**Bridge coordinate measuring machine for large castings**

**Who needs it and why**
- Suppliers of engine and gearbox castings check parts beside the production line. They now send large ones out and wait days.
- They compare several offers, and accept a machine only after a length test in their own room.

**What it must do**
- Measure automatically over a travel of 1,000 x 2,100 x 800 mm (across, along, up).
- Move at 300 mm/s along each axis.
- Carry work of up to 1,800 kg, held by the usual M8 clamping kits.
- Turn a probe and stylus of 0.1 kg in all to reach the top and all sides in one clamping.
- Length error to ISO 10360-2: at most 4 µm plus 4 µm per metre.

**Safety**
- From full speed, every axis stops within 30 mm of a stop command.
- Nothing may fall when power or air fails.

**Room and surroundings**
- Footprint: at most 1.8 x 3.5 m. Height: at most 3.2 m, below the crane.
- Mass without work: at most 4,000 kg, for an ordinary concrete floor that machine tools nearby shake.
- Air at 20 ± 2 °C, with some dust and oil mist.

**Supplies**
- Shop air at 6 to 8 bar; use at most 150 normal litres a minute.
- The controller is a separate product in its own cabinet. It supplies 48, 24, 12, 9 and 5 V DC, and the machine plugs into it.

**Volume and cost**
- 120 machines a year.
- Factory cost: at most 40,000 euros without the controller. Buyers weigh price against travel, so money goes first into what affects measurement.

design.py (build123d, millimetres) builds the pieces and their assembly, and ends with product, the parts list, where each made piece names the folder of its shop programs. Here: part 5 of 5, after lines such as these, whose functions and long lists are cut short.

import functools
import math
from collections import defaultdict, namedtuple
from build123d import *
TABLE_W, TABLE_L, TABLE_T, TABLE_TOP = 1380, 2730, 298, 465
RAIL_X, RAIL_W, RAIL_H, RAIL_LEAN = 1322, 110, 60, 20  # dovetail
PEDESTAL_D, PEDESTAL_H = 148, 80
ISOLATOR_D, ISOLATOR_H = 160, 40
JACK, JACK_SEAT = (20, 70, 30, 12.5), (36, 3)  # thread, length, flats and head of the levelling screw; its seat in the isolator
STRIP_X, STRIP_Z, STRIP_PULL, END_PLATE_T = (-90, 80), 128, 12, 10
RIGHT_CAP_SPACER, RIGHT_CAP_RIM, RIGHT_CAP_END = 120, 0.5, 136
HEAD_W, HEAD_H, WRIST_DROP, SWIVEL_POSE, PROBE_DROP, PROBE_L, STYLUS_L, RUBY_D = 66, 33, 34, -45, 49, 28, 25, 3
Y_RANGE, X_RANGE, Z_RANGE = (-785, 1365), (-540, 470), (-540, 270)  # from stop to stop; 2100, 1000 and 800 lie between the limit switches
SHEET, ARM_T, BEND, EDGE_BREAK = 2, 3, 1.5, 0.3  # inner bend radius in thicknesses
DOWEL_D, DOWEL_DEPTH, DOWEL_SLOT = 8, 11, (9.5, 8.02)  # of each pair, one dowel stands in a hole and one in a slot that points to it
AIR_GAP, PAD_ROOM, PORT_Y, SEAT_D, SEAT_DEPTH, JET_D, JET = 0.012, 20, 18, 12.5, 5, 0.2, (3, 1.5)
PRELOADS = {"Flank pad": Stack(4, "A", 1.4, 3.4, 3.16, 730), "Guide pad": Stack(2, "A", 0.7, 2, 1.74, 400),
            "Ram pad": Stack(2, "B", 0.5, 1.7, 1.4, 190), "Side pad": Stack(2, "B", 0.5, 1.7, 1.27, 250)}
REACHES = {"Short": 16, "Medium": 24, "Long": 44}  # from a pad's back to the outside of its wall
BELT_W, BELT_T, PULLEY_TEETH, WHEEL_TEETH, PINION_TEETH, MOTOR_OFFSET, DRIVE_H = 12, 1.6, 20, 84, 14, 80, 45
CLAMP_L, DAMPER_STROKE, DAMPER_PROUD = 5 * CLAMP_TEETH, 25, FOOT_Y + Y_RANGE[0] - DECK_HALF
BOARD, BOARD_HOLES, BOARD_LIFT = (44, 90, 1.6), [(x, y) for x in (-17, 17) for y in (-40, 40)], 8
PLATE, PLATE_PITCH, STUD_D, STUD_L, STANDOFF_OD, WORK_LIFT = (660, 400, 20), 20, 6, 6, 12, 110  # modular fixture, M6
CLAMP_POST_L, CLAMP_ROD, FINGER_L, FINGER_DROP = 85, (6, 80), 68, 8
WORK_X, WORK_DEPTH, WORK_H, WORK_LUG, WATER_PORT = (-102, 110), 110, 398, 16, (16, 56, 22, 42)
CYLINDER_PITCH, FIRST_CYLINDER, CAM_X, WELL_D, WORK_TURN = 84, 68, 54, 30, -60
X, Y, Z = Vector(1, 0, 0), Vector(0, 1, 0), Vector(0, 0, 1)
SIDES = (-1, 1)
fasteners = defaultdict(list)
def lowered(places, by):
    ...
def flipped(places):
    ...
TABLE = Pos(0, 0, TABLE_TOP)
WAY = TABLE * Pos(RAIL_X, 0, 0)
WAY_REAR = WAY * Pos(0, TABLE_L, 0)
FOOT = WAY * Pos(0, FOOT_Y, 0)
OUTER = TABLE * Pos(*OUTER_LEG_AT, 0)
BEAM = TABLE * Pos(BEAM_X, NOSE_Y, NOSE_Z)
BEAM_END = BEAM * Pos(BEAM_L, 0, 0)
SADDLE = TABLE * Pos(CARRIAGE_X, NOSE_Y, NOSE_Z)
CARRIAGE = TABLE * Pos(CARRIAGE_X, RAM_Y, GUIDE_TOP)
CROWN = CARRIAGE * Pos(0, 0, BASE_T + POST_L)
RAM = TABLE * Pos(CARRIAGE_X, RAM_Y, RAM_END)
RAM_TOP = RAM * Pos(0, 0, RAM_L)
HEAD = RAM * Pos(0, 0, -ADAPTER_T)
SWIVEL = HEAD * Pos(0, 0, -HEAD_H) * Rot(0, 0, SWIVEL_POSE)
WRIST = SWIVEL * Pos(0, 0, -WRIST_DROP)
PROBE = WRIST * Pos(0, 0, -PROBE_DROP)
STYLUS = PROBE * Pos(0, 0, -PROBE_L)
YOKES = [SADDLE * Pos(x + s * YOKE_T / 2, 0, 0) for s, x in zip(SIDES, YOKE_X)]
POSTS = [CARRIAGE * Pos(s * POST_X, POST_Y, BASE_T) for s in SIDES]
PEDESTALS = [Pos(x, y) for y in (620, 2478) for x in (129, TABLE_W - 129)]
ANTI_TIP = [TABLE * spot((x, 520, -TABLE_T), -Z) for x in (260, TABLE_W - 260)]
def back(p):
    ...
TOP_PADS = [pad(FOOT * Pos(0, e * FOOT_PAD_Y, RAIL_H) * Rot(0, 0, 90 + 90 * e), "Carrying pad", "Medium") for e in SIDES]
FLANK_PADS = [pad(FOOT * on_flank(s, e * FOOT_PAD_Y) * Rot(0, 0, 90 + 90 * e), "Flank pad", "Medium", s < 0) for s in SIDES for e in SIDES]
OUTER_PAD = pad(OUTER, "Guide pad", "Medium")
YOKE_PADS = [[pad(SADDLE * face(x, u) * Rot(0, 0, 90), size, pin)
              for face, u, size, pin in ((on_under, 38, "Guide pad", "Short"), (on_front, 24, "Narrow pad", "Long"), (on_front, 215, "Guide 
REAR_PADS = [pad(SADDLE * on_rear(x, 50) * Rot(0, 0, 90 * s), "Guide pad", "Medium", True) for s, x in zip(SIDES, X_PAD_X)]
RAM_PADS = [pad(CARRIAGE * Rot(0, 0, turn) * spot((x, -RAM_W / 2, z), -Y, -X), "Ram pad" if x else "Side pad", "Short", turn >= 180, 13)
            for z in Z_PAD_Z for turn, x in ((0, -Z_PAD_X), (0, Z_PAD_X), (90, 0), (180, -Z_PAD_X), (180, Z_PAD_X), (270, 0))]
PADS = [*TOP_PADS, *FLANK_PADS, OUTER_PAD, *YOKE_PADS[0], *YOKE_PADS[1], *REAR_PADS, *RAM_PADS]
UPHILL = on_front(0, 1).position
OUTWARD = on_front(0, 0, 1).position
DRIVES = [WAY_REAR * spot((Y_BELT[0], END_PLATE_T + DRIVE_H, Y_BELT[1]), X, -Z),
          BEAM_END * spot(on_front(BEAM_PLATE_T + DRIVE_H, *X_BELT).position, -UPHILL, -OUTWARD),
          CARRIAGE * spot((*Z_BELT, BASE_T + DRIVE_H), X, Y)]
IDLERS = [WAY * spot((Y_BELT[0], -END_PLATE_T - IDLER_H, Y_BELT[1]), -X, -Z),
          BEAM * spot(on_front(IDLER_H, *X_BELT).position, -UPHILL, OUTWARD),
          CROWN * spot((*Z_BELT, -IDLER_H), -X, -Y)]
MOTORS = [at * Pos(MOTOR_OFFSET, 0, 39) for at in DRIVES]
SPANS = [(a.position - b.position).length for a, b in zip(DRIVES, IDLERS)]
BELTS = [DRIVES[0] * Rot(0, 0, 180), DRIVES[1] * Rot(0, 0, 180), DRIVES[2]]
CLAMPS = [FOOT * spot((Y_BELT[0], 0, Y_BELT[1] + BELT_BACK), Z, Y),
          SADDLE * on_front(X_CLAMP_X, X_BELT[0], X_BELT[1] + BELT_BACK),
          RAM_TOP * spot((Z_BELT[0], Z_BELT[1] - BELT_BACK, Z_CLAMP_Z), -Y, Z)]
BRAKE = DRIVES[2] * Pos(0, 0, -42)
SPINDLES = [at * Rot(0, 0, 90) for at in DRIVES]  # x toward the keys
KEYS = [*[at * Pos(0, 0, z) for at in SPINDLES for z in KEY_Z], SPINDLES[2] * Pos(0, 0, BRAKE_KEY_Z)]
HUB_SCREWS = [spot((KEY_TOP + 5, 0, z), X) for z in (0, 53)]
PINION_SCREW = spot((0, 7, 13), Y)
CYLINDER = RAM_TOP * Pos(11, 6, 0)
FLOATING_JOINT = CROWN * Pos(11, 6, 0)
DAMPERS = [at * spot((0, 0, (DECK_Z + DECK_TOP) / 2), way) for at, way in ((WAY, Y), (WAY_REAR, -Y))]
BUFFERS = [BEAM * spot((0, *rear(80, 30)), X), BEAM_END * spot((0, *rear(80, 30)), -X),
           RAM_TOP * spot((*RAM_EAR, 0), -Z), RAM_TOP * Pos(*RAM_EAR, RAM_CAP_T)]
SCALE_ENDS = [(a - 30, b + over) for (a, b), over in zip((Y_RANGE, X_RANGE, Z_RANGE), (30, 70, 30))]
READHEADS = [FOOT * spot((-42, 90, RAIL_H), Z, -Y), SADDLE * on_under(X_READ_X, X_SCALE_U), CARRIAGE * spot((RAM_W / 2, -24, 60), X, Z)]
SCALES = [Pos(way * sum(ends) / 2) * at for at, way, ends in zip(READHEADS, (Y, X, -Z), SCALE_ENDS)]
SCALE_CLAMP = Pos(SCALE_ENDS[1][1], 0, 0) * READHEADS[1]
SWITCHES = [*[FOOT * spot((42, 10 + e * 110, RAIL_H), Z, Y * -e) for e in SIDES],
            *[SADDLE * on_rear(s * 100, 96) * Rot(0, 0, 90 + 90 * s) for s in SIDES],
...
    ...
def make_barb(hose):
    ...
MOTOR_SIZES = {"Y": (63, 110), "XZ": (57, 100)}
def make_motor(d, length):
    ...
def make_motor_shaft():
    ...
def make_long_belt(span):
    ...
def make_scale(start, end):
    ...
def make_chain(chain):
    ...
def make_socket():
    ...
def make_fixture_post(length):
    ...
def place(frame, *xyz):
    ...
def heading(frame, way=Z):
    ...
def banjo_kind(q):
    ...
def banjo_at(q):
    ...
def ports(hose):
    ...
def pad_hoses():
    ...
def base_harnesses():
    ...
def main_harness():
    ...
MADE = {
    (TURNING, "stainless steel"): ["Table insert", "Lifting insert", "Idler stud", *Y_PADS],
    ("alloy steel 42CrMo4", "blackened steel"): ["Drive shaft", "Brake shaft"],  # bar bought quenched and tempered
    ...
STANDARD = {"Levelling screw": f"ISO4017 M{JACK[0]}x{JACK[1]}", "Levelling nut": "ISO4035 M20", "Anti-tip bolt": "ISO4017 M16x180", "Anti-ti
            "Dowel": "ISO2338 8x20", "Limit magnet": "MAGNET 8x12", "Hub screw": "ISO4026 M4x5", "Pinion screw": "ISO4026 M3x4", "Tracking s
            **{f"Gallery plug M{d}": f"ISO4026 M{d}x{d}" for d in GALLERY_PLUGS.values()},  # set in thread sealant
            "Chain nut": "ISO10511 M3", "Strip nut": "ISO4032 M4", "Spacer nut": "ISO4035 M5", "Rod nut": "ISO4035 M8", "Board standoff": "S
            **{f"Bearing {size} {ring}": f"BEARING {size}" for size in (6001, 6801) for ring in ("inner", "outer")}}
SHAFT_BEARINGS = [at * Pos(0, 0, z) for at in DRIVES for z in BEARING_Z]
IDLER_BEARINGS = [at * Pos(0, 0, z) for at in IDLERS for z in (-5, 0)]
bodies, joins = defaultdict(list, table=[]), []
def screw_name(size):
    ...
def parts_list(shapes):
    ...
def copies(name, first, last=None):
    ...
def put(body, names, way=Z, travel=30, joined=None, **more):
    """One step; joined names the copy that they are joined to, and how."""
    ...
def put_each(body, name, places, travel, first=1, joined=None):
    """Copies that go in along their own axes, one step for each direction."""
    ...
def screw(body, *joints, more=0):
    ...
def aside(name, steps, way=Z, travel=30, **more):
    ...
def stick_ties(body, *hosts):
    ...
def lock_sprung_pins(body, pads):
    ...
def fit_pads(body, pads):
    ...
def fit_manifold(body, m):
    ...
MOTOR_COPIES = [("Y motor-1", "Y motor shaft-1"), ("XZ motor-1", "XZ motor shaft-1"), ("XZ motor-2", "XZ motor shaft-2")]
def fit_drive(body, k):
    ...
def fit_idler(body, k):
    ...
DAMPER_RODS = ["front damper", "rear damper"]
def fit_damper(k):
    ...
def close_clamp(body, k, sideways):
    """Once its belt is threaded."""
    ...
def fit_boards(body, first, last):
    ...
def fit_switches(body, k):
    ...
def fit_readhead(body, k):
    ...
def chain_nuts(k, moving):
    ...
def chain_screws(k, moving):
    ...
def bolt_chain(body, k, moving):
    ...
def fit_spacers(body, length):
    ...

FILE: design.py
def order_of_assembly():
    t, b, c, r, bonded = "table", "bridge", "carriage", "ram", ("Granite table-1", "glue")
    past_lip = [[-40, 0, 0], [0, 0, 60]]
    isolators = copies("Isolator", 1, 4)
    joins.extend(["Granite table-1", name, "rests"] for name in isolators)
    joins.extend([name, f"Levelling screw-{k}", "rests"] for k, name in enumerate(isolators, 1))
    joins.extend(["Cylinder head-1", name, "rests"] for name in copies("Fixture post", 1, 4))
    granite = [*put(t, "Granite table-1"), *put_each(t, "Table insert", INSERTS, 30, joined=bonded), *put_each(t, "Lifting insert", BIG_INSERTS, 50, joined=bonded),
               *put(t, copies("Anti-tip nut", 1, 2), -Z), *put(t, copies("Anti-tip bolt", 1, 2), -Z, 45)]
    foot = [*put(b, "Foot-1"), *fit_readhead(b, 0), *fit_switches(b, 0), *fit_pads(b, TOP_PADS + FLANK_PADS), *fit_manifold(b, 0), *put(b, "Y belt arm-1", -Z), *screw(b, ARM_SCREWS[0]),
            *put(b, copies("Strip skid", 1, 2)), *screw(b, SKID_SCREWS, more=16), *put(b, "Y chain bracket-1", -Z), *screw(b, CHAIN_BRACKET_SCREWS[0]), *stick_ties(b, "Foot-1", "Y chain bracket-1")]
    trough = [*put(t, "Outer cover-1"), *put(t, SOCKET_COPIES, -Z, 15), *put(t, copies("Socket nut", 1, len(SOCKETS)), Z, 12), *put(t, "Grommet-1", -Z, 8), *stick_ties(t, "Outer cover-1"),
              *put(t, "Hole plug-1", X, 8), *put(t, "Outer brush-1", -Z, 10, ("Outer cover-1", "glue"))]
    drive_leg = [*put(b, "Drive leg-1"), *aside("service plate", [*put(b, "Service plate-1"), *fit_manifold(b, 1), *put(b, copies("Board spacer", 1, 4), X, 7), *fit_boards(b, 1, 1)], path=[[20, 0, 0], [0, 0, -300]]),
                 *screw(b, SERVICE_SCREWS), *stick_ties(b, "Drive leg-1"), *put_each(b, "Dowel", flipped(BEAM_DOWELS), 12, joined=("Drive leg-1", "press"))]
    hanger = [*put(c, "Cross bar-1"), *put(c, "Hanger-1", Y), *screw(c, HANGER_SCREWS, more=10),
              *aside("preload bar", [*put(c, "Preload bar-1"), *fit_pads(c, REAR_PADS), *fit_switches(c, 1)], heading(PRELOAD_BAR, Y), 50), *screw(c, BAR_SCREWS),
              *put(c, "X belt arm-1", -OUTWARD), *screw(c, ARM_SCREWS[1]), *put(c, "X chain bracket-1", Y), *screw(c, CHAIN_BRACKET_SCREWS[1]),
              *stick_ties(c, "Hanger-1", "X chain bracket-1"), *fit_spacers(c, 25)]
    tower_base = [*put(c, "Tower base-1"), *fit_drive(c, 2), *screw(c, HOUSING_SCREWS[2]),
                  *aside("left post", [*put(c, "Left post-1"), *put(c, "Z chain anchor-1", X), *screw(c, CHAIN_BRACKET_SCREWS[3]), *stick_ties(c, "Left post-1", "Z chain anchor-1")]),
                  *aside("right post", [*put(c, "Right post-1"), *fit_readhead(c, 2), *fit_switches(c, 2), *stick_ties(c, "Right post-1")]), *screw(c, POST_FOOT_SCREWS), *stick_ties(c, "Tower base-1"),
                  *aside("hanger", hanger, -Z), *screw(c, TONGUE_SCREWS, more=35)]
    bodies[c].append("Brake-1")
    bodies["Z pulley"].append("Brake hub-1")
    yokes = [step for k, name in enumerate(("Left yoke-1", "Right yoke-1")) for step in (
        *put_each(c, "Dowel", YOKE_DOWELS[k], 12, 3 + 2 * k, ("Ram guide-1", "press")),
        *aside(name, [*put(c, name), *fit_pads(c, YOKE_PADS[k]), *stick_ties(c, name)], X * SIDES[k], 40), *screw(c, YOKE_BOLTS[k], CROSS_BAR_BOLTS[k]))]
    carriage = [*put(c, "Ram guide-1"), *fit_pads(c, RAM_PADS), *fit_manifold(c, 2),
                *put(c, "Hood bracket-1", -Y), *screw(c, HOOD_BRACKET_SCREWS), *put(c, "Balance regulator-1", heading(SHELF, -Y), 60), *screw(c, REGULATOR_SCREWS), *fit_spacers(c, 65),
                *put_each(c, "Spacer nut", SPACER_NUTS, 6),
                *aside("tower base", tower_base, Z, 140), *screw(c, BASE_SCREWS, more=100),
                *aside("brake", [{"put": ["Brake-1", "Brake hub-1"]}, *put(c, "Brake bracket-1", -X), *screw(c, BRAKE_SCREWS)], -X), *screw(c, BRAKE_FOOT_SCREWS),
                *yokes, *aside("tie bar", [*put(c, "Tie bar-1"), *fit_readhead(c, 1)], heading(TIE_BAR, -Y), 40), *screw(c, *TIE_BAR_SCREWS)]
    beam = [*put(b, "Beam-1"), *put(b, "X scale-1", heading(SCALES[1]), joined=("Beam-1", "glue")), *put(b, "Scale clamp-1", heading(SCALES[1]), joined=("Beam-1", "glue")),
            *put(b, "Temperature sensor-2", path=[heading(THERMOMETERS[1], Z * 5), [250, 0, 0]]), *screw(b, SENSOR_SCREW), *aside("carriage", carriage, -X, 950), *lock_sprung_pins(c, REAR_PADS),
            *put_each(b, "Limit magnet", X_MAGNETS, 12, len(Y_MAGNETS) + 1, ("Beam-1", "glue")),
            *aside("right plate", [*put(b, "Right plate-1"), *put(b, "Buffer-2", -X), *fit_drive(b, 1), *screw(b, HOUSING_SCREWS[1])], X, 40), *screw(b, BEAM_END_SCREWS[1]),
            *aside("left plate", [*put(b, "Left plate-1"), *put(b, "Buffer-1", X), *fit_idler(b, 1)], -X, 90), *screw(b, BEAM_END_SCREWS[0]),
            *put(b, "X belt-1", in_place="threaded"), *close_clamp(c, 1, -UPHILL), *put(b, "Belt cover-1", -X, 1450), *put(b, "Cover end-1", -X),
            *screw(b, COVER_END_SCREWS, *BELT_COVER_SCREWS), *fit_spacers(b, 8), *fit_spacers(b, RIGHT_CAP_SPACER),
            *put(b, "Leg head-1", -Z), *screw(b, LEG_HEAD_BOLTS), *put(b, "Outer leg-1", -Z, 110), *screw(b, LEG_TOP_SCREWS),
            *aside("shoe", [*put(b, "Leg shoe-1"), *fit_pads(b, [OUTER_PAD])], -Z, 60), *screw(b, SHOE_SCREWS)]
    bodies[r] += ["Head body-1", "Cylinder barrel-1"]
    bodies[c].append("Cylinder rod-1")
    bodies["swivel"].append("Head swivel-1")
    bodies["wrist"].append("Head wrist-1")
    ram = [*put(r, "Ram-1"), *put(r, "Z scale-1", X, joined=("Ram-1", "glue")), *put(r, "Temperature sensor-3", joined=("Ram-1", "glue"), path=[[5, 0, 0], [0, 0, 330]]),
           *aside("ram cap", [*put(r, "Ram cap-1"), {"put": ["Cylinder barrel-1", "Cylinder rod-1"], "from": list(-Z), "travel": 400}, *put_each(r, "Buffer", BUFFERS[2:], 8, 3)], Z, 960),
           *screw(r, RAM_CAP_SCREWS), *put(r, "Z belt arm-1"), *screw(r, ARM_SCREWS[2]), *put(r, "Z chain bracket-1"), *screw(r, CHAIN_BRACKET_SCREWS[2]),
           *stick_ties(r, "Z chain bracket-1"), *put(r, f"Limit magnet-{len(MAGNETS)}", X, joined=("Ram cap-1", "glue"))]
    return [
        *put(t, copies("Pedestal", 1, 4)), *put(t, copies("Levelling nut", 1, 4)), *put(t, copies("Levelling screw", 1, 4), Z, 50), *put(t, isolators),
        *aside("granite", granite, Z, 200), *put(t, "Y scale-1", joined=bonded), *put(t, "Temperature sensor-1", X, joined=bonded),
        *aside("foot", foot, -Y, 1400), *lock_sprung_pins(b, FLANK_PADS), *put(t, copies("Limit magnet", 1, len(Y_MAGNETS)), joined=bonded),
        *aside("trough", trough, X, 100), *screw(t, OUTER_COVER_SCREWS),
        *aside("front plate", [*put(t, "Front plate-1"), *fit_damper(0), *aside("idler bracket", [*put(t, "Idler bracket-1"), *fit_idler(t, 0)], -Y), *screw(t, IDLER_BRACKET_SCREWS, more=20)], -Y, 200),
        *screw(t, FRONT_PLATE_SCREWS),
        *aside("rear plate", [*put(t, "Rear plate-1"), *fit_damper(1), *stick_ties(t, "Rear plate-1"), *fit_drive(t, 0), *screw(t, HOUSING_SCREWS[0])], Y, 40), *screw(t, REAR_PLATE_SCREWS),
        *put(t, "Y belt-1", in_place="threaded"), *close_clamp(b, 0, -X),
        *aside("inner cover", [*put(t, "Inner cover-1"), *put(t, "Inner brush-1", -Z, 10, ("Inner cover-1", "glue"))], -X, 60), *screw(t, INNER_COVER_SCREWS), *put(t, "Y chain-1", in_place="threaded"),
        *bolt_chain(t, 0, 0), *put(b, chain_screws(0, 1), path=[[0, 0, -34], [0, 70, 0], [0, 0, 74], *past_lip]), *put(b, chain_nuts(0, 1), path=[[0, 0, 40], *past_lip]),
        *put(t, "Air unit-1", X, 100), *screw(t, AIR_UNIT_SCREWS),
        *put(t, "Strip shelf-1"), *screw(t, SHELF_SCREWS), *fit_spacers(t, 155), *fit_spacers(t, 105), *put(t, "Side spacer-1", -X),
        *aside("drive leg", drive_leg), *screw(b, TOE_BOLTS), *aside("beam", beam, heading(BEAM_DOWELS[0], -Z), 60), *screw(b, *BEAM_BOLTS, more=250),
        *put(b, "Chain tray-1", Y, 80), *screw(b, *TRAY_SCREWS), *stick_ties(b, "Chain tray-1"),
        *aside("ram", ram, Z, 1700), *lock_sprung_pins(c, RAM_PADS), *put(c, "Rod nut-1"), *put(c, "Floating joint-1"),
        *aside("tower top", [*put(c, "Tower top-1"), *fit_idler(c, 2)], Z, 80), *screw(c, POST_TOP_SCREWS),
        *put(c, "Z belt-1", in_place="threaded"), *close_clamp(r, 2, -X),
        *put(c, "Z chain-1", in_place="threaded"), *bolt_chain(c, 2, 0), *put(b, "X chain-1", in_place="threaded"), *bolt_chain(b, 1, 0),
        *bolt_chain(c, 1, 1), *bolt_chain(r, 2, 1),
        *aside("tower back", [*put(c, "Tower back-1"), *put_each(c, "Clinch nut", CLINCH_NUTS, 8, joined=("Tower back-1", "press")),
                              *put(c, copies("Board standoff", 1, 8), Y, 12, ("Tower back-1", "press")), *fit_boards(c, 2, 3)], path=[[0, 0, 130], [0, 80, 0]]),
        *screw(c, BACK_FOOT_SCREWS, BACK_TOP_SCREWS),
        *aside("head", [{"put": ["Head body-1", "Head swivel-1", "Head wrist-1"]}, *put(r, "Head adapter-1"), *screw(r, HEAD_SCREWS)], -Z), *screw(r, ADAPTER_SCREWS),
        *put("wrist", "Touch probe-1", -Z), *put("wrist", "Stylus-1", -Z),
        *put(t, "Cover strip-1", -Y, 3000), *put(t, copies("Strip clamp", 1, 2)), *screw(t, *STRIP_SCREWS), *put_each(t, "Strip nut", STRIP_NUTS, 7),
        *put(b, copies("Hatch", 1, 2), X), *put(b, "Pin hatch-1", X), *screw(b, HATCH_SCREWS, PIN_HATCH_SCREWS),
        *aside("front cowl", [*put(b, "Front cowl-1"), *put(b, "Arch plate-1", Y, 10, ("Front cowl-1", "glue")), *put(b, "Cowl bar-1", -Z, joined=("Front cowl-1", "glue"))], -Y, 90),
        *aside("rear cowl", [*put(b, "Rear cowl-1"), *put(b, "Cowl bar-2", -Z, joined=("Rear cowl-1", "glue"))], Y, 90),
        *screw(b, COWL_SCREWS), *put(t, "Front cap-1", -Y, 180), *screw(t, FRONT_CAP_SCREWS, FRONT_CAP_SIDE), *put(t, "Rear cap-1", Y, 120), *screw(t, REAR_CAP_SCREWS),
        *put(b, "Left cap-1", -X, 60), *screw(b, LEFT_CAP_SCREWS), *put(b, "Right cap-1", X, 140), *screw(b, RIGHT_CAP_SCREWS),
        *put(c, "Tower cover-1", -Y, 220), *screw(c, TOWER_SCREWS), *put(c, "Motor hood-1", path=[[0, 3, 0], [0, 0, 160]]), *screw(c, TAIL_SCREWS), *put(c, "Hood-1", -Y, 380), *screw(c, HOOD_SCREWS),
        # In use the plate is clamped to the table's inserts
        *put(t, "Fixture plate-1", joined=("Granite table-1", "rests")), *put(t, copies("Fixture post", 1, 4)), *put(t, "Cylinder head-1", -Y, 300), *put(t, copies("Clamp post", 1, 3), Z, 10),
        *[step for k, at in enumerate(WORK_CLAMPS, 1) for step in put(t, [f"Fixture clamp-{k}", f"Clamp finger-{k}"], path=[[0, 0, STUD_L + 1], heading(at, X * -100)])]]


def hinge(name, on, at, way=Z, **more):
    return {"name": name, "type": "hinge", "on": on, "moves": name, "at": place(at), "axis": heading(at, way), **more}


SLIDES = [("Y", "table", "bridge", FOOT * Pos(0, 0, RAIL_H), Y, Y_RANGE), ("X", "bridge", "carriage", SADDLE, X, X_RANGE), ("Z", "carriage", "ram", CARRIAGE, Z, Z_RANGE)]
FIRST = {"Z": {"after": {"A": 90, "X": 300}}}  # the ram goes right down only beside the work, with the probe swung up; plumb, it touches the table 16 sooner


def probing(x, y, z, level=True):
    """The slides' positions that bring the ruby to a point of the work; level, the stylus points at the work's face."""
    reach = PROBE_DROP + PROBE_L + STYLUS_L
    wrist = WORK * (Pos(x, y - reach, z) if level else Pos(x, y, z + reach))
    return {axis: round(v, 1) for axis, v in zip("XYZ", wrist.position - WRIST.position)}


# A measuring run: the work's top, its cover face, and the wall of a plug well.
TOUCH, WELL_Z = RUBY_D / 2 + 0.1, FIRST_CYLINDER + CYLINDER_PITCH
RUN = [(probing(0, 60, WORK_H + 50, False) | {"B": 60}, 1.4), (probing(0, 60, WORK_H + TOUCH, False), 0.4), (probing(0, 60, WORK_H + 130, False), 0.5),
       (probing(105, -50, WORK_H + 200) | {"A": 90, "B": WORK_TURN - SWIVEL_POSE}, 2),
       *[(probing(105, y, 247), seconds) for y, seconds in ((-50, 1.3), (-TOUCH, 0.4), (-50, 0.3))],
       *[(probing(0, y, WELL_Z + z), seconds) for y, z, seconds in ((-50, 0, 0.5), (10, 0, 0.4), (10, TOUCH - WELL_D / 2, 0.3))]]
STOPS = list(zip([*copies("Damper body", 1, 2), *copies("Buffer", 1, 4)], ["Foot-1", "Foot-1", "Preload bar-1", "Preload bar-1", "Drive housing-3", "Z idler block-1"]))
DEGREES_A_MM = 360 / (5 * PULLEY_TEETH)

if __name__ == "__main__":
    part = {name: globals()["make_" + name.lower().replace(" ", "_")]() for names in MADE.values() for name in names}
    part |= {name: globals()["make_" + name.lower().replace(" ", "_")]() for name in (
        "Granite table", "Clinch nut", "Fixture clamp", "Clamp finger", "Buffer", "Jet", "Pinion", "Short belt", "Brake", "Brake hub", "Cylinder barrel", "Cylinder rod", "Floating joint", "Readhead", "Limit switch",
        "Tie mount", "Grommet", "Socket nut", "Air unit", "Balance regulator", "Head body", "Head swivel", "Head wrist", "Touch probe", "Stylus", "Fixture plate", "Cylinder head",
        "Damper body", "Damper rod", "Hole plug", "Key", "Scale clamp", "Temperature sensor")}
    part |= {name: make_brush(*across) for name, across in BRUSHES.items()} | {name: make_screw(size) for name, size in STANDARD.items() if size.startswith("ISO4026")}

    for axis, span, ends, chain in zip("YXZ", SPANS, SCALE_ENDS, CHAINS):
        part |= {f"{axis} belt": make_long_belt(span), f"{axis} scale": make_scale(*ends), f"{axis} chain": make_chain(chain)}
    for kind, size in MOTOR_SIZES.items():
        part |= {f"{kind} motor": make_motor(*size), f"{kind} motor shaft": make_motor_shaft()}
    part |= {f"{kind} banjo": make_banjo(reach, SIDES) for kind, reach in REACHES.items()} | {f"{kind} elbow": make_banjo(REACHES[kind], [1]) for kind in ("Short", "Medium")}
    part |= {f"{size} springs": make_disc_springs(stack) for size, stack in PRELOADS.items()} | {f"{kind} socket": make_socket() for kind in ("Power", "Signal")}
    part |= {f"Spacer M5x{length}": make_spacer(5, length) for length in SPACERS} | {size: make_screw(size) for size in fasteners}
    part |= {"Hose barb 4": make_barb(4), "Hose barb 6": make_barb(6), "Port plug": make_barb(0), "Side spacer": make_spacer(4, SIDE_SPACER_L), "Board spacer": make_spacer(3, BOARD_LIFT),
             "Fixture post": make_fixture_post(WORK_LIFT), "Clamp post": make_fixture_post(CLAMP_POST_L), "Isolator": make_isolator(ISOLATOR_D),
             "Levelling screw": make_hexagon_bolt(*JACK), "Levelling nut": make_nut(20, 30, 10), "Anti-tip bolt": make_hexagon_bolt(16, 180, 24, 10),
             "Anti-tip nut": make_nut(16, 24, 8), "Lock nut": make_nut(10, 16, 5), "Dowel": make_ring(0, DOWEL_D, 0, 20), "Limit magnet": make_ring(0, 8, 0, 12), "Idler washer": make_ring(6.4, 14, 0, 1.2),
             "Chain nut": make_nylon_nut(), "Strip nut": make_nut(4, 7, 3.2), "Spacer nut": make_nut(5, 8, 2.7), "Rod nut": make_nut(8, 13, 4),
             "Board standoff": make_ring(3, STANDOFF_D, 0, SHEET + BOARD_LIFT), "Damper nut": make_nut(14, 21, 7),
             "Bearing 6001 inner": make_ring(12, 17.1, 0, 8), "Bearing 6001 outer": make_ring(17.2, 28, 0, 8), "Bearing 6801 inner": make_ring(12, 14.9, 0, 5), "Bearing 6801 outer": make_ring(15, 21, 0, 5)}

    def placed(name, places=None, shift=Pos()):
        return [at * shift * part[name] for at in places or fasteners[name]]

    seats = [back(q) * Pos(0, 0, (PRELOADS[q.size].fitted if q.sprung else 0) - SEAT_DEPTH) for q in PADS]
    isolator_z = TABLE_TOP - TABLE_T - ISOLATOR_H
    assembly = Compound(children=[
        TABLE * part["Granite table"],  # Granite table-1
        WAY * part["Inner cover"],  # Inner cover-1
        WAY * part["Outer cover"],  # Outer cover-1
        WAY * part["Front plate"],  # Front plate-1
        WAY * part["Strip shelf"],  # Strip shelf-1
        WAY * part["Cover strip"],  # Cover strip-1
        WAY * part["Front cap"],  # Front cap-1
        WAY_REAR * part["Rear plate"],  # Rear plate-1
        WAY_REAR * part["Rear cap"],  # Rear cap-1
        FOOT * part["Foot"],  # Foot-1
        FOOT * part["Drive leg"],  # Drive leg-1
        FOOT * part["Service plate"],  # Service plate-1
        FOOT * part["Y chain bracket"],  # Y chain bracket-1
        COWLS[0] * part["Front cowl"],  # Front cowl-1
        COWLS[1] * part["Rear cowl"],  # Rear cowl-1
        CLAMPS[0] * part["Y belt arm"],  # Y belt arm-1
        OUTER * part["Outer leg"],  # Outer leg-1
        OUTER * part["Leg head"],  # Leg head-1
        OUTER * part["Leg shoe"],  # Leg shoe-1
        BEAM * part["Beam"],  # Beam-1
        BEAM * part["Belt cover"],  # Belt cover-1
        BEAM * part["Left plate"],  # Left plate-1
        BEAM * part["Chain tray"],  # Chain tray-1
        BEAM * part["Left cap"],  # Left cap-1
        BEAM_END * part["Right plate"],  # Right plate-1
        BEAM_END * part["Right cap"],  # Right cap-1
        CARRIAGE * part["Ram guide"],  # Ram guide-1
        CARRIAGE * part["Tower base"],  # Tower base-1
        CARRIAGE * part["Tower back"],  # Tower back-1
        CARRIAGE * part["Hood bracket"],  # Hood bracket-1
        CLAMPS[1] * part["X belt arm"],  # X belt arm-1
        CARRIAGE * part["Brake bracket"],  # Brake bracket-1
        CARRIAGE * part["X chain bracket"],  # X chain bracket-1
        CARRIAGE * part["Hood"],  # Hood-1
        CARRIAGE * part["Tower cover"],  # Tower cover-1
        CARRIAGE * part["Motor hood"],  # Motor hood-1
        YOKES[0] * part["Left yoke"],  # Left yoke-1
        YOKES[1] * part["Right yoke"],  # Right yoke-1
        TIE_BAR * part["Tie bar"],  # Tie bar-1
        PRELOAD_BAR * part["Preload bar"],  # Preload bar-1
        CARRIAGE * part["Hanger"],  # Hanger-1
        CARRIAGE * part["Cross bar"],  # Cross bar-1
        POSTS[0] * part["Left post"],  # Left post-1
        POSTS[1] * part["Right post"],  # Right post-1
        CROWN * part["Tower top"],  # Tower top-1
        chain_end(CHAINS[2], 0, 0) * part["Z chain anchor"],  # Z chain anchor-1
        RAM * part["Ram"],  # Ram-1
        RAM * part["Head adapter"],  # Head adapter-1
        RAM_TOP * part["Ram cap"],  # Ram cap-1
        RAM_TOP * part["Z belt arm"],  # Z belt arm-1
        RAM_TOP * part["Z chain bracket"],  # Z chain bracket-1
        CYLINDER * part["Cylinder barrel"],  # Cylinder barrel-1
        FLOATING_JOINT * part["Cylinder rod"],  # Cylinder rod-1
        FLOATING_JOINT * part["Floating joint"],  # Floating joint-1
        HEAD * part["Head body"],  # Head body-1
        SWIVEL * part["Head swivel"],  # Head swivel-1
        WRIST * part["Head wrist"],  # Head wrist-1
        PROBE * part["Touch probe"],  # Touch probe-1
        STYLUS * part["Stylus"],  # Stylus-1
        BRAKE * part["Brake"],  # Brake-1
        BRAKE * Rot(0, 0, 90) * part["Brake hub"],  # Brake hub-1
        SPINDLES[2] * part["Brake shaft"],  # Brake shaft-1
        MOTORS[0] * part["Y motor"],  # Y motor-1
        MOTORS[0] * part["Y motor shaft"],  # Y motor shaft-1
        WAY * part["Idler bracket"],  # Idler bracket-1
        IDLERS[2] * part["Z idler block"],  # Z idler block-1
        BEAM * part["Cover end"],  # Cover end-1
        PIN_HATCH * part["Pin hatch"],  # Pin hatch-1
        ARCH_PLATE * part["Arch plate"],  # Arch plate-1
        WAY * part["Inner brush"],  # Inner brush-1
        WAY * part["Outer brush"],  # Outer brush-1
        SERVICE_HOLE * part["Hole plug"],  # Hole plug-1
        SCALE_CLAMP * part["Scale clamp"],  # Scale clamp-1
        AIR_UNIT * part["Air unit"],  # Air unit-1
        REGULATOR * part["Balance regulator"],  # Balance regulator-1
        FIXTURE * part["Fixture plate"],  # Fixture plate-1
        WORK * part["Cylinder head"],  # Cylinder head-1
        BELTS[0] * part["Y belt"],  # Y belt-1
        SCALES[0] * part["Y scale"],  # Y scale-1
        CHAINS[0].at * part["Y chain"],  # Y chain-1
        BELTS[1] * part["X belt"],  # X belt-1
        SCALES[1] * part["X scale"],  # X scale-1
        CHAINS[1].at * part["X chain"],  # X chain-1
        BELTS[2] * part["Z belt"],  # Z belt-1
        SCALES[2] * part["Z scale"],  # Z scale-1
        CHAINS[2].at * part["Z chain"],  # Z chain-1
        *placed("Table insert", INSERTS),  # Table insert
        *placed("Lifting insert", BIG_INSERTS),  # Lifting insert
        *placed("Pedestal", PEDESTALS),  # Pedestal
        *placed("Levelling screw", PEDESTALS, Pos(0, 0, isolator_z + JACK_SEAT[1] - JACK[3])),  # Levelling screw
        *placed("Levelling nut", PEDESTALS, Pos(0, 0, PEDESTAL_H)),  # Levelling nut
        *placed("Isolator", PEDESTALS, Pos(0, 0, isolator_z)),  # Isolator
        *placed("Anti-tip bolt", ANTI_TIP, Pos(0, 0, TABLE_TOP - TABLE_T - 15)),  # Anti-tip bolt
        *placed("Anti-tip nut", ANTI_TIP),  # Anti-tip nut
        *placed("Strip clamp", STRIP_CLAMPS),  # Strip clamp
        *placed("Strip skid", SKIDS),  # Strip skid
        *placed("Cowl bar", COWL_BARS),  # Cowl bar
        *placed("Hatch", HATCHES),  # Hatch
        *placed("Carrying pad", [q.at for q in PADS if q.size == "Carrying pad"]),  # Carrying pad
        *placed("Flank pad", [q.at for q in PADS if q.size == "Flank pad"]),  # Flank pad
        *placed("Guide pad", [q.at for q in PADS if q.size == "Guide pad"]),  # Guide pad
        *placed("Narrow pad", [q.at for q in PADS if q.size == "Narrow pad"]),  # Narrow pad
        *placed("Ram pad", [q.at for q in PADS if q.size == "Ram pad"]),  # Ram pad
        *placed("Side pad", [q.at for q in PADS if q.size == "Side pad"]),  # Side pad
        *placed("Pad seat", seats),  # Pad seat
        *placed("Flank pad springs", [back(q) for q in PADS if q.sprung and q.size == "Flank pad"], Pos(0, 0, -SEAT_DEPTH)),  # Flank pad springs
        *placed("Guide pad springs", [back(q) for q in PADS if q.sprung and q.size == "Guide pad"], Pos(0, 0, -SEAT_DEPTH)),  # Guide pad springs
        *placed("Ram pad springs", [back(q) for q in PADS if q.sprung and q.size == "Ram pad"], Pos(0, 0, -SEAT_DEPTH)),  # Ram pad springs
        *placed("Side pad springs", [back(q) for q in PADS if q.sprung and q.size == "Side pad"], Pos(0, 0, -SEAT_DEPTH)),  # Side pad springs
        *placed("Jet", [q.at * at for q in PADS for at in pad_jets(q.size)]),  # Jet
        *placed("Gallery plug M4", [q.at * gallery_mouth(q.size) for q in PADS if gallery_plug(q.size) == 4]),  # Gallery plug M4
        *placed("Gallery plug M6", [q.at * gallery_mouth(q.size) for q in PADS if gallery_plug(q.size) == 6]),  # Gallery plug M6
        *placed("Gallery plug M8", [q.at * gallery_mouth(q.size) for q in PADS if gallery_plug(q.size) == 8]),  # Gallery plug M8
        *placed("Short ball pin", [at for at, q in zip(seats, PADS) if q.pin == "Short"], Pos(0, 0, BALL_Z)),  # Short ball pin
        *placed("Medium ball pin", [at for at, q in zip(seats, PADS) if q.pin == "Medium"], Pos(0, 0, BALL_Z)),  # Medium ball pin
        *placed("Long ball pin", [at for at, q in zip(seats, PADS) if q.pin == "Long"], Pos(0, 0, BALL_Z)),  # Long ball pin
        *placed("Short banjo", [banjo_at(q) for q in PADS if banjo_kind(q) == "Short banjo"]),  # Short banjo
        *placed("Medium banjo", [banjo_at(q) for q in PADS if banjo_kind(q) == "Medium banjo"]),  # Medium banjo
        *placed("Long banjo", [banjo_at(q) for q in PADS if banjo_kind(q) == "Long banjo"]),  # Long banjo
        *placed("Lock nut", [back(q) * Pos(0, 0, q.reach) for q in PADS]),  # Lock nut
        *placed("Short elbow", [banjo_at(q) for q in PADS if banjo_kind(q) == "Short elbow"]),  # Short elbow
        *placed("Medium elbow", [banjo_at(q) for q in PADS if banjo_kind(q) == "Medium elbow"]),  # Medium elbow
        *placed("Manifold", MANIFOLDS),  # Manifold
        *placed("Hose barb 4", [MANIFOLDS[m] * PORTS[k] for m, k in ports(4)]),  # Hose barb 4
        *placed("Hose barb 6", [MANIFOLDS[m] * PORTS[k] for m, k in ports(6)]),  # Hose barb 6
        *placed("Port plug", [MANIFOLDS[m] * PORTS[k] for m, k in ports(0)]),  # Port plug
        *placed("Drive housing", DRIVES),  # Drive housing
        *placed("Bearing 6001 inner", SHAFT_BEARINGS),  # Bearing 6001 inner
        *placed("Bearing 6001 outer", SHAFT_BEARINGS),  # Bearing 6001 outer
        *placed("Bearing spacer", DRIVES, Pos(0, 0, BEARING_Z[0] + 8)),  # Bearing spacer
        *placed("Drive shaft", SPINDLES[:2]),  # Drive shaft
        *placed("Key", KEYS),  # Key
        *placed("Drive pulley", SPINDLES),  # Drive pulley
        *placed("Pulley flange", [at * Pos(0, 0, z) for at in DRIVES + IDLERS for z in (-SPIGOT_END, RIM_HALF)]),  # Pulley flange
        *placed("Reduction wheel", SPINDLES),  # Reduction wheel
        *placed("Hub screw", [at * screw_at for at in SPINDLES for screw_at in HUB_SCREWS]),  # Hub screw
        *placed("Short belt", DRIVES),  # Short belt
        *placed("XZ motor", MOTORS[1:]),  # XZ motor
        *placed("XZ motor shaft", MOTORS[1:]),  # XZ motor shaft
        *placed("Pinion", MOTORS),  # Pinion
        *placed("Pinion screw", MOTORS, PINION_SCREW * Pos(0, 0, -0.5)),  # Pinion screw
        *placed("Idler block", IDLERS[:2]),  # Idler block
        *placed("Tracking screw", TRACKING_SCREWS, Pos(0, 0, 16)),  # Tracking screw
        *placed("Idler stud", IDLERS),  # Idler stud
        *placed("Idler", IDLERS),  # Idler
        *placed("Bearing 6801 inner", IDLER_BEARINGS),  # Bearing 6801 inner
        *placed("Bearing 6801 outer", IDLER_BEARINGS),  # Bearing 6801 outer
        *placed("Idler washer", IDLERS, Pos(0, 0, 5)),  # Idler washer
        *placed("Belt clamp", CLAMPS),  # Belt clamp
        *placed("Clinch nut", CLINCH_NUTS),  # Clinch nut
        *placed("Clamp post", WORK_CLAMPS),  # Clamp post
        *placed("Fixture clamp", WORK_CLAMPS, Pos(0, 0, CLAMP_POST_L)),  # Fixture clamp
        *placed("Clamp finger", FINGERS),  # Clamp finger
        *placed("Buffer", BUFFERS),  # Buffer
        *placed("Damper body", DAMPERS, Pos(0, 0, DAMPER_PROUD)),  # Damper body
        *placed("Damper rod", DAMPERS, Pos(0, 0, DAMPER_PROUD)),  # Damper rod
        *placed("Damper nut", flipped(lowered(DAMPERS, END_PLATE_T))),  # Damper nut
        *placed("Temperature sensor", THERMOMETERS),  # Temperature sensor
        *placed("Readhead", READHEADS),  # Readhead
        *placed("Limit switch", SWITCHES),  # Limit switch
        *placed("Limit magnet", MAGNETS, Pos(0, 0, -MAGNET_SEAT[1])),  # Limit magnet
        *placed("Dowel", [*BEAM_DOWELS, *YOKE_DOWELS[0], *YOKE_DOWELS[1]], Pos(0, 0, -10)),  # Dowel
        *placed("Junction board", BOARDS, Pos(0, 0, BOARD_LIFT)),  # Junction board
        *placed("Board spacer", BOARD_POSTS[:4]),  # Board spacer
        *placed("Board standoff", BOARD_POSTS[4:], Pos(0, 0, -SHEET)),  # Board standoff
        *placed("Chain nut", [at for ends in CHAIN_NUTS for nuts in ends for at in nuts]),  # Chain nut
        *placed("Strip nut", STRIP_NUTS),  # Strip nut
        *placed("Spacer nut", SPACER_NUTS),  # Spacer nut
        FLOATING_JOINT * Pos(0, 0, -36) * part["Rod nut"],  # Rod nut-1
        *placed("Power socket", SOCKETS[:2] + SOCKETS[7:]),  # Power socket
        *placed("Signal socket", SOCKETS[2:7]),  # Signal socket
        *placed("Socket nut", SOCKETS, Pos(0, 0, -SHEET)),  # Socket nut
        GROMMET * part["Grommet"],  # Grommet-1
        *placed("Tie mount", [at for _, at, _ in TIES.values()]),  # Tie mount
        *placed("Spacer M5x8", SPACERS[8]),  # Spacer M5x8
        *placed("Spacer M5x25", SPACERS[25]),  # Spacer M5x25
        *placed("Spacer M5x65", SPACERS[65]),  # Spacer M5x65
        *placed("Spacer M5x105", SPACERS[105]),  # Spacer M5x105
        *placed("Spacer M5x120", SPACERS[RIGHT_CAP_SPACER]),  # Spacer M5x120
        *placed("Spacer M5x155", SPACERS[155]),  # Spacer M5x155
        *placed("Side spacer", SIDE_SPACER),  # Side spacer
        *placed("Fixture post", WORK_POSTS),  # Fixture post
        *placed("ISO4762 M3x6"),  # Cap screw M3x6
        *placed("ISO4762 M3x8"),  # Cap screw M3x8
        *placed("ISO4762 M3x12"),  # Cap screw M3x12
        *placed("ISO4762 M3x25"),  # Cap screw M3x25
        *placed("ISO4762 M3x30"),  # Cap screw M3x30
        *placed("ISO4762 M4x10"),  # Cap screw M4x10
        *placed("ISO4762 M4x16"),  # Cap screw M4x16
        *placed("ISO4762 M4x20"),  # Cap screw M4x20
        *placed("ISO4762 M5x10"),  # Cap screw M5x10
        *placed("ISO4762 M5x12"),  # Cap screw M5x12
        *placed("ISO4762 M5x16"),  # Cap screw M5x16
        *placed("ISO4762 M6x20"),  # Cap screw M6x20
        *placed("ISO4762 M6x25"),  # Cap screw M6x25
        *placed("ISO4762 M6x30"),  # Cap screw M6x30
        *placed("ISO4762 M6x35"),  # Cap screw M6x35
        *placed("ISO4762 M6x60"),  # Cap screw M6x60
        *placed("ISO4762 M6x70"),  # Cap screw M6x70
        *placed("ISO4762 M8x25"),  # Cap screw M8x25
        *placed("ISO4762 M8x35"),  # Cap screw M8x35
        *placed("ISO4762 M8x40"),  # Cap screw M8x40
        *placed("ISO4762 M8x55"),  # Cap screw M8x55
        *placed("ISO4762 M8x60"),  # Cap screw M8x60
        *placed("ISO7380 M3x8"),  # Button screw M3x8
        *placed("ISO7380 M4x6"),  # Button screw M4x6
        *placed("ISO7380 M4x8"),  # Button screw M4x8
        *placed("ISO7380 M4x10"),  # Button screw M4x10
        *placed("ISO7380 M4x12"),  # Button screw M4x12
        *placed("ISO7380 M5x10"),  # Button screw M5x10
        *placed("ISO7380 M5x25"),  # Button screw M5x25
        *placed("ISO7380 M5x30"),  # Button screw M5x30
        *placed("ISO7380 M8x16"),  # Button screw M8x16
    ])

    order = order_of_assembly()
    product = {
        "name": "Bridge coordinate measuring machine", "yearly": 120, "pieces": parts_list(part), "bodies": bodies, "joins": joins, "order": order,
        # A and B lock only at every 5 degrees, and each air pad swivels a little on its ball pin
        "joints": [*[{"name": name, "type": "slide", "on": on, "moves": moves, "at": place(at), "axis": list(way), "range": list(travel), **FIRST.get(name, {})} for name, on, moves, at, way, travel in SLIDES],
                   hinge("B", "ram", SWIVEL, moves="swivel", range=[-180 - SWIVEL_POSE, 180 - SWIVEL_POSE]), hinge("A", "swivel", WRIST, X, moves="wrist", range=[-115, 90]),
                   *[hinge(f"{name} {wheel}", on, frames[k]) for k, (name, on, *_) in enumerate(SLIDES) for wheel, frames in (("pulley", DRIVES), ("rotor", MOTORS), ("idler", IDLERS))],
                   *[{"name": name, "type": "slide", "on": "table", "moves": name, "at": place(at), "axis": heading(at, -Z), "range": [0, DAMPER_STROKE]} for name, at in zip(DAMPER_RODS, DAMPERS)]],
        # Dampers (Y) and buffers end the ranges; the limit switches trip 25 (Y) and 5 before the ends. A damper stops the coasting bridge with 235 N.
        "stops": [*[{"joint": name, "at": travel[e], "between": list(STOPS[2 * k + e])} for k, (name, *_, travel) in enumerate(SLIDES) for e in (0, 1)],
                  *[{"joint": name, "at": at, "between": [f"Damper rod-{n}", f"Damper body-{n}"]} for n, name in enumerate(DAMPER_RODS, 1) for at in (0, DAMPER_STROKE)]],
        "followers": [{"joint": name, "between": [f"Damper rod-{n}", "Foot-1"], "toward": -1} for n, name in enumerate(DAMPER_RODS, 1)],

        "couples": [couple for n, (axis, turn) in enumerate(zip("YXZ", (-1, -1, -1)), 1) for couple in (
            {"follows": f"{axis} pulley", "drive": axis, "ratio": turn * DEGREES_A_MM, "between": [f"Drive pulley-{n}", f"Belt clamp-{n}"], "belt": f"{axis} belt-1"},
            {"follows": f"{axis} rotor", "drive": f"{axis} pulley", "ratio": WHEEL_TEETH / PINION_TEETH, "between": [f"Pinion-{n}", f"Reduction wheel-{n}"], "belt": f"Short belt-{n}"},
            {"follows": f"{axis} idler", "drive": f"{axis} pulley", "between": [f"Idler-{n}", f"Drive pulley-{n}"], "belt": f"{axis} belt-1"})],
        "bends": [*[[f"{axis} chain-1", mover] for k, axis in enumerate("YXZ") for mover in (f"{axis} chain bracket-1", *chain_screws(k, 1), *chain_nuts(k, 1))],
                  *[[f"{name}-1", mover] for name, first in zip(BRUSHES, (1, 5)) for mover in ("Foot-1", *copies(screw_name(TOE_BOLTS.size), TOE_BOLTS.first + first, TOE_BOLTS.first + first + 3))]],
        # Motor torque x 6 x 0.95 on 15.9 of pitch radius. The cylinder carries the ram's 65 N, and the Z brake alone holds 125 N.
        "drives": [*[{"joint": axis, "by": list(by), "rated": rated, "peak": peak, "speed": 300, "brake": axis == "Z"} for axis, by, rated, peak in zip("YXZ", MOTOR_COPIES, (165, 89, 89), (330, 178, 178))],
                   *[{"joint": axis, "by": by, "rated": 0.6, "peak": 0.6, "speed": 45, "brake": True} for axis, by in (("B", ["Head body-1", "Head swivel-1"]), ("A", ["Head swivel-1", "Head wrist-1"]))]],
        # The 0.1 kg is what the head bears in all: probe, extension and stylus. The stylus gives way in the probe at a touch
        "tools": [{"on": "Stylus-1", "at": place(STYLUS, 0, 0, -STYLUS_L), "payload_kg": 0.1}],
        "harnesses": [main_harness(), *base_harnesses(), *pad_hoses()],
        "carries": [{"on": ["Granite table-1"], "newtons": 18000}],  # work of 1800 kg
        "spec": {"size": [1545, 3030, 2830], "volts": 48, "mates": [["Table insert-1", "M8"]],
                 "flows": [{"of": "air", "bar": 5, "in": place(MANIFOLDS[0] * PORTS[1], 0, 0, 10), "out": place(MANIFOLDS[0] * PORTS[2], 0, 0, 10), "bore": 1.5}],
                 "grams": 3300000},
        "show": [{"move": move, "seconds": seconds} for move, seconds in RUN],
    }
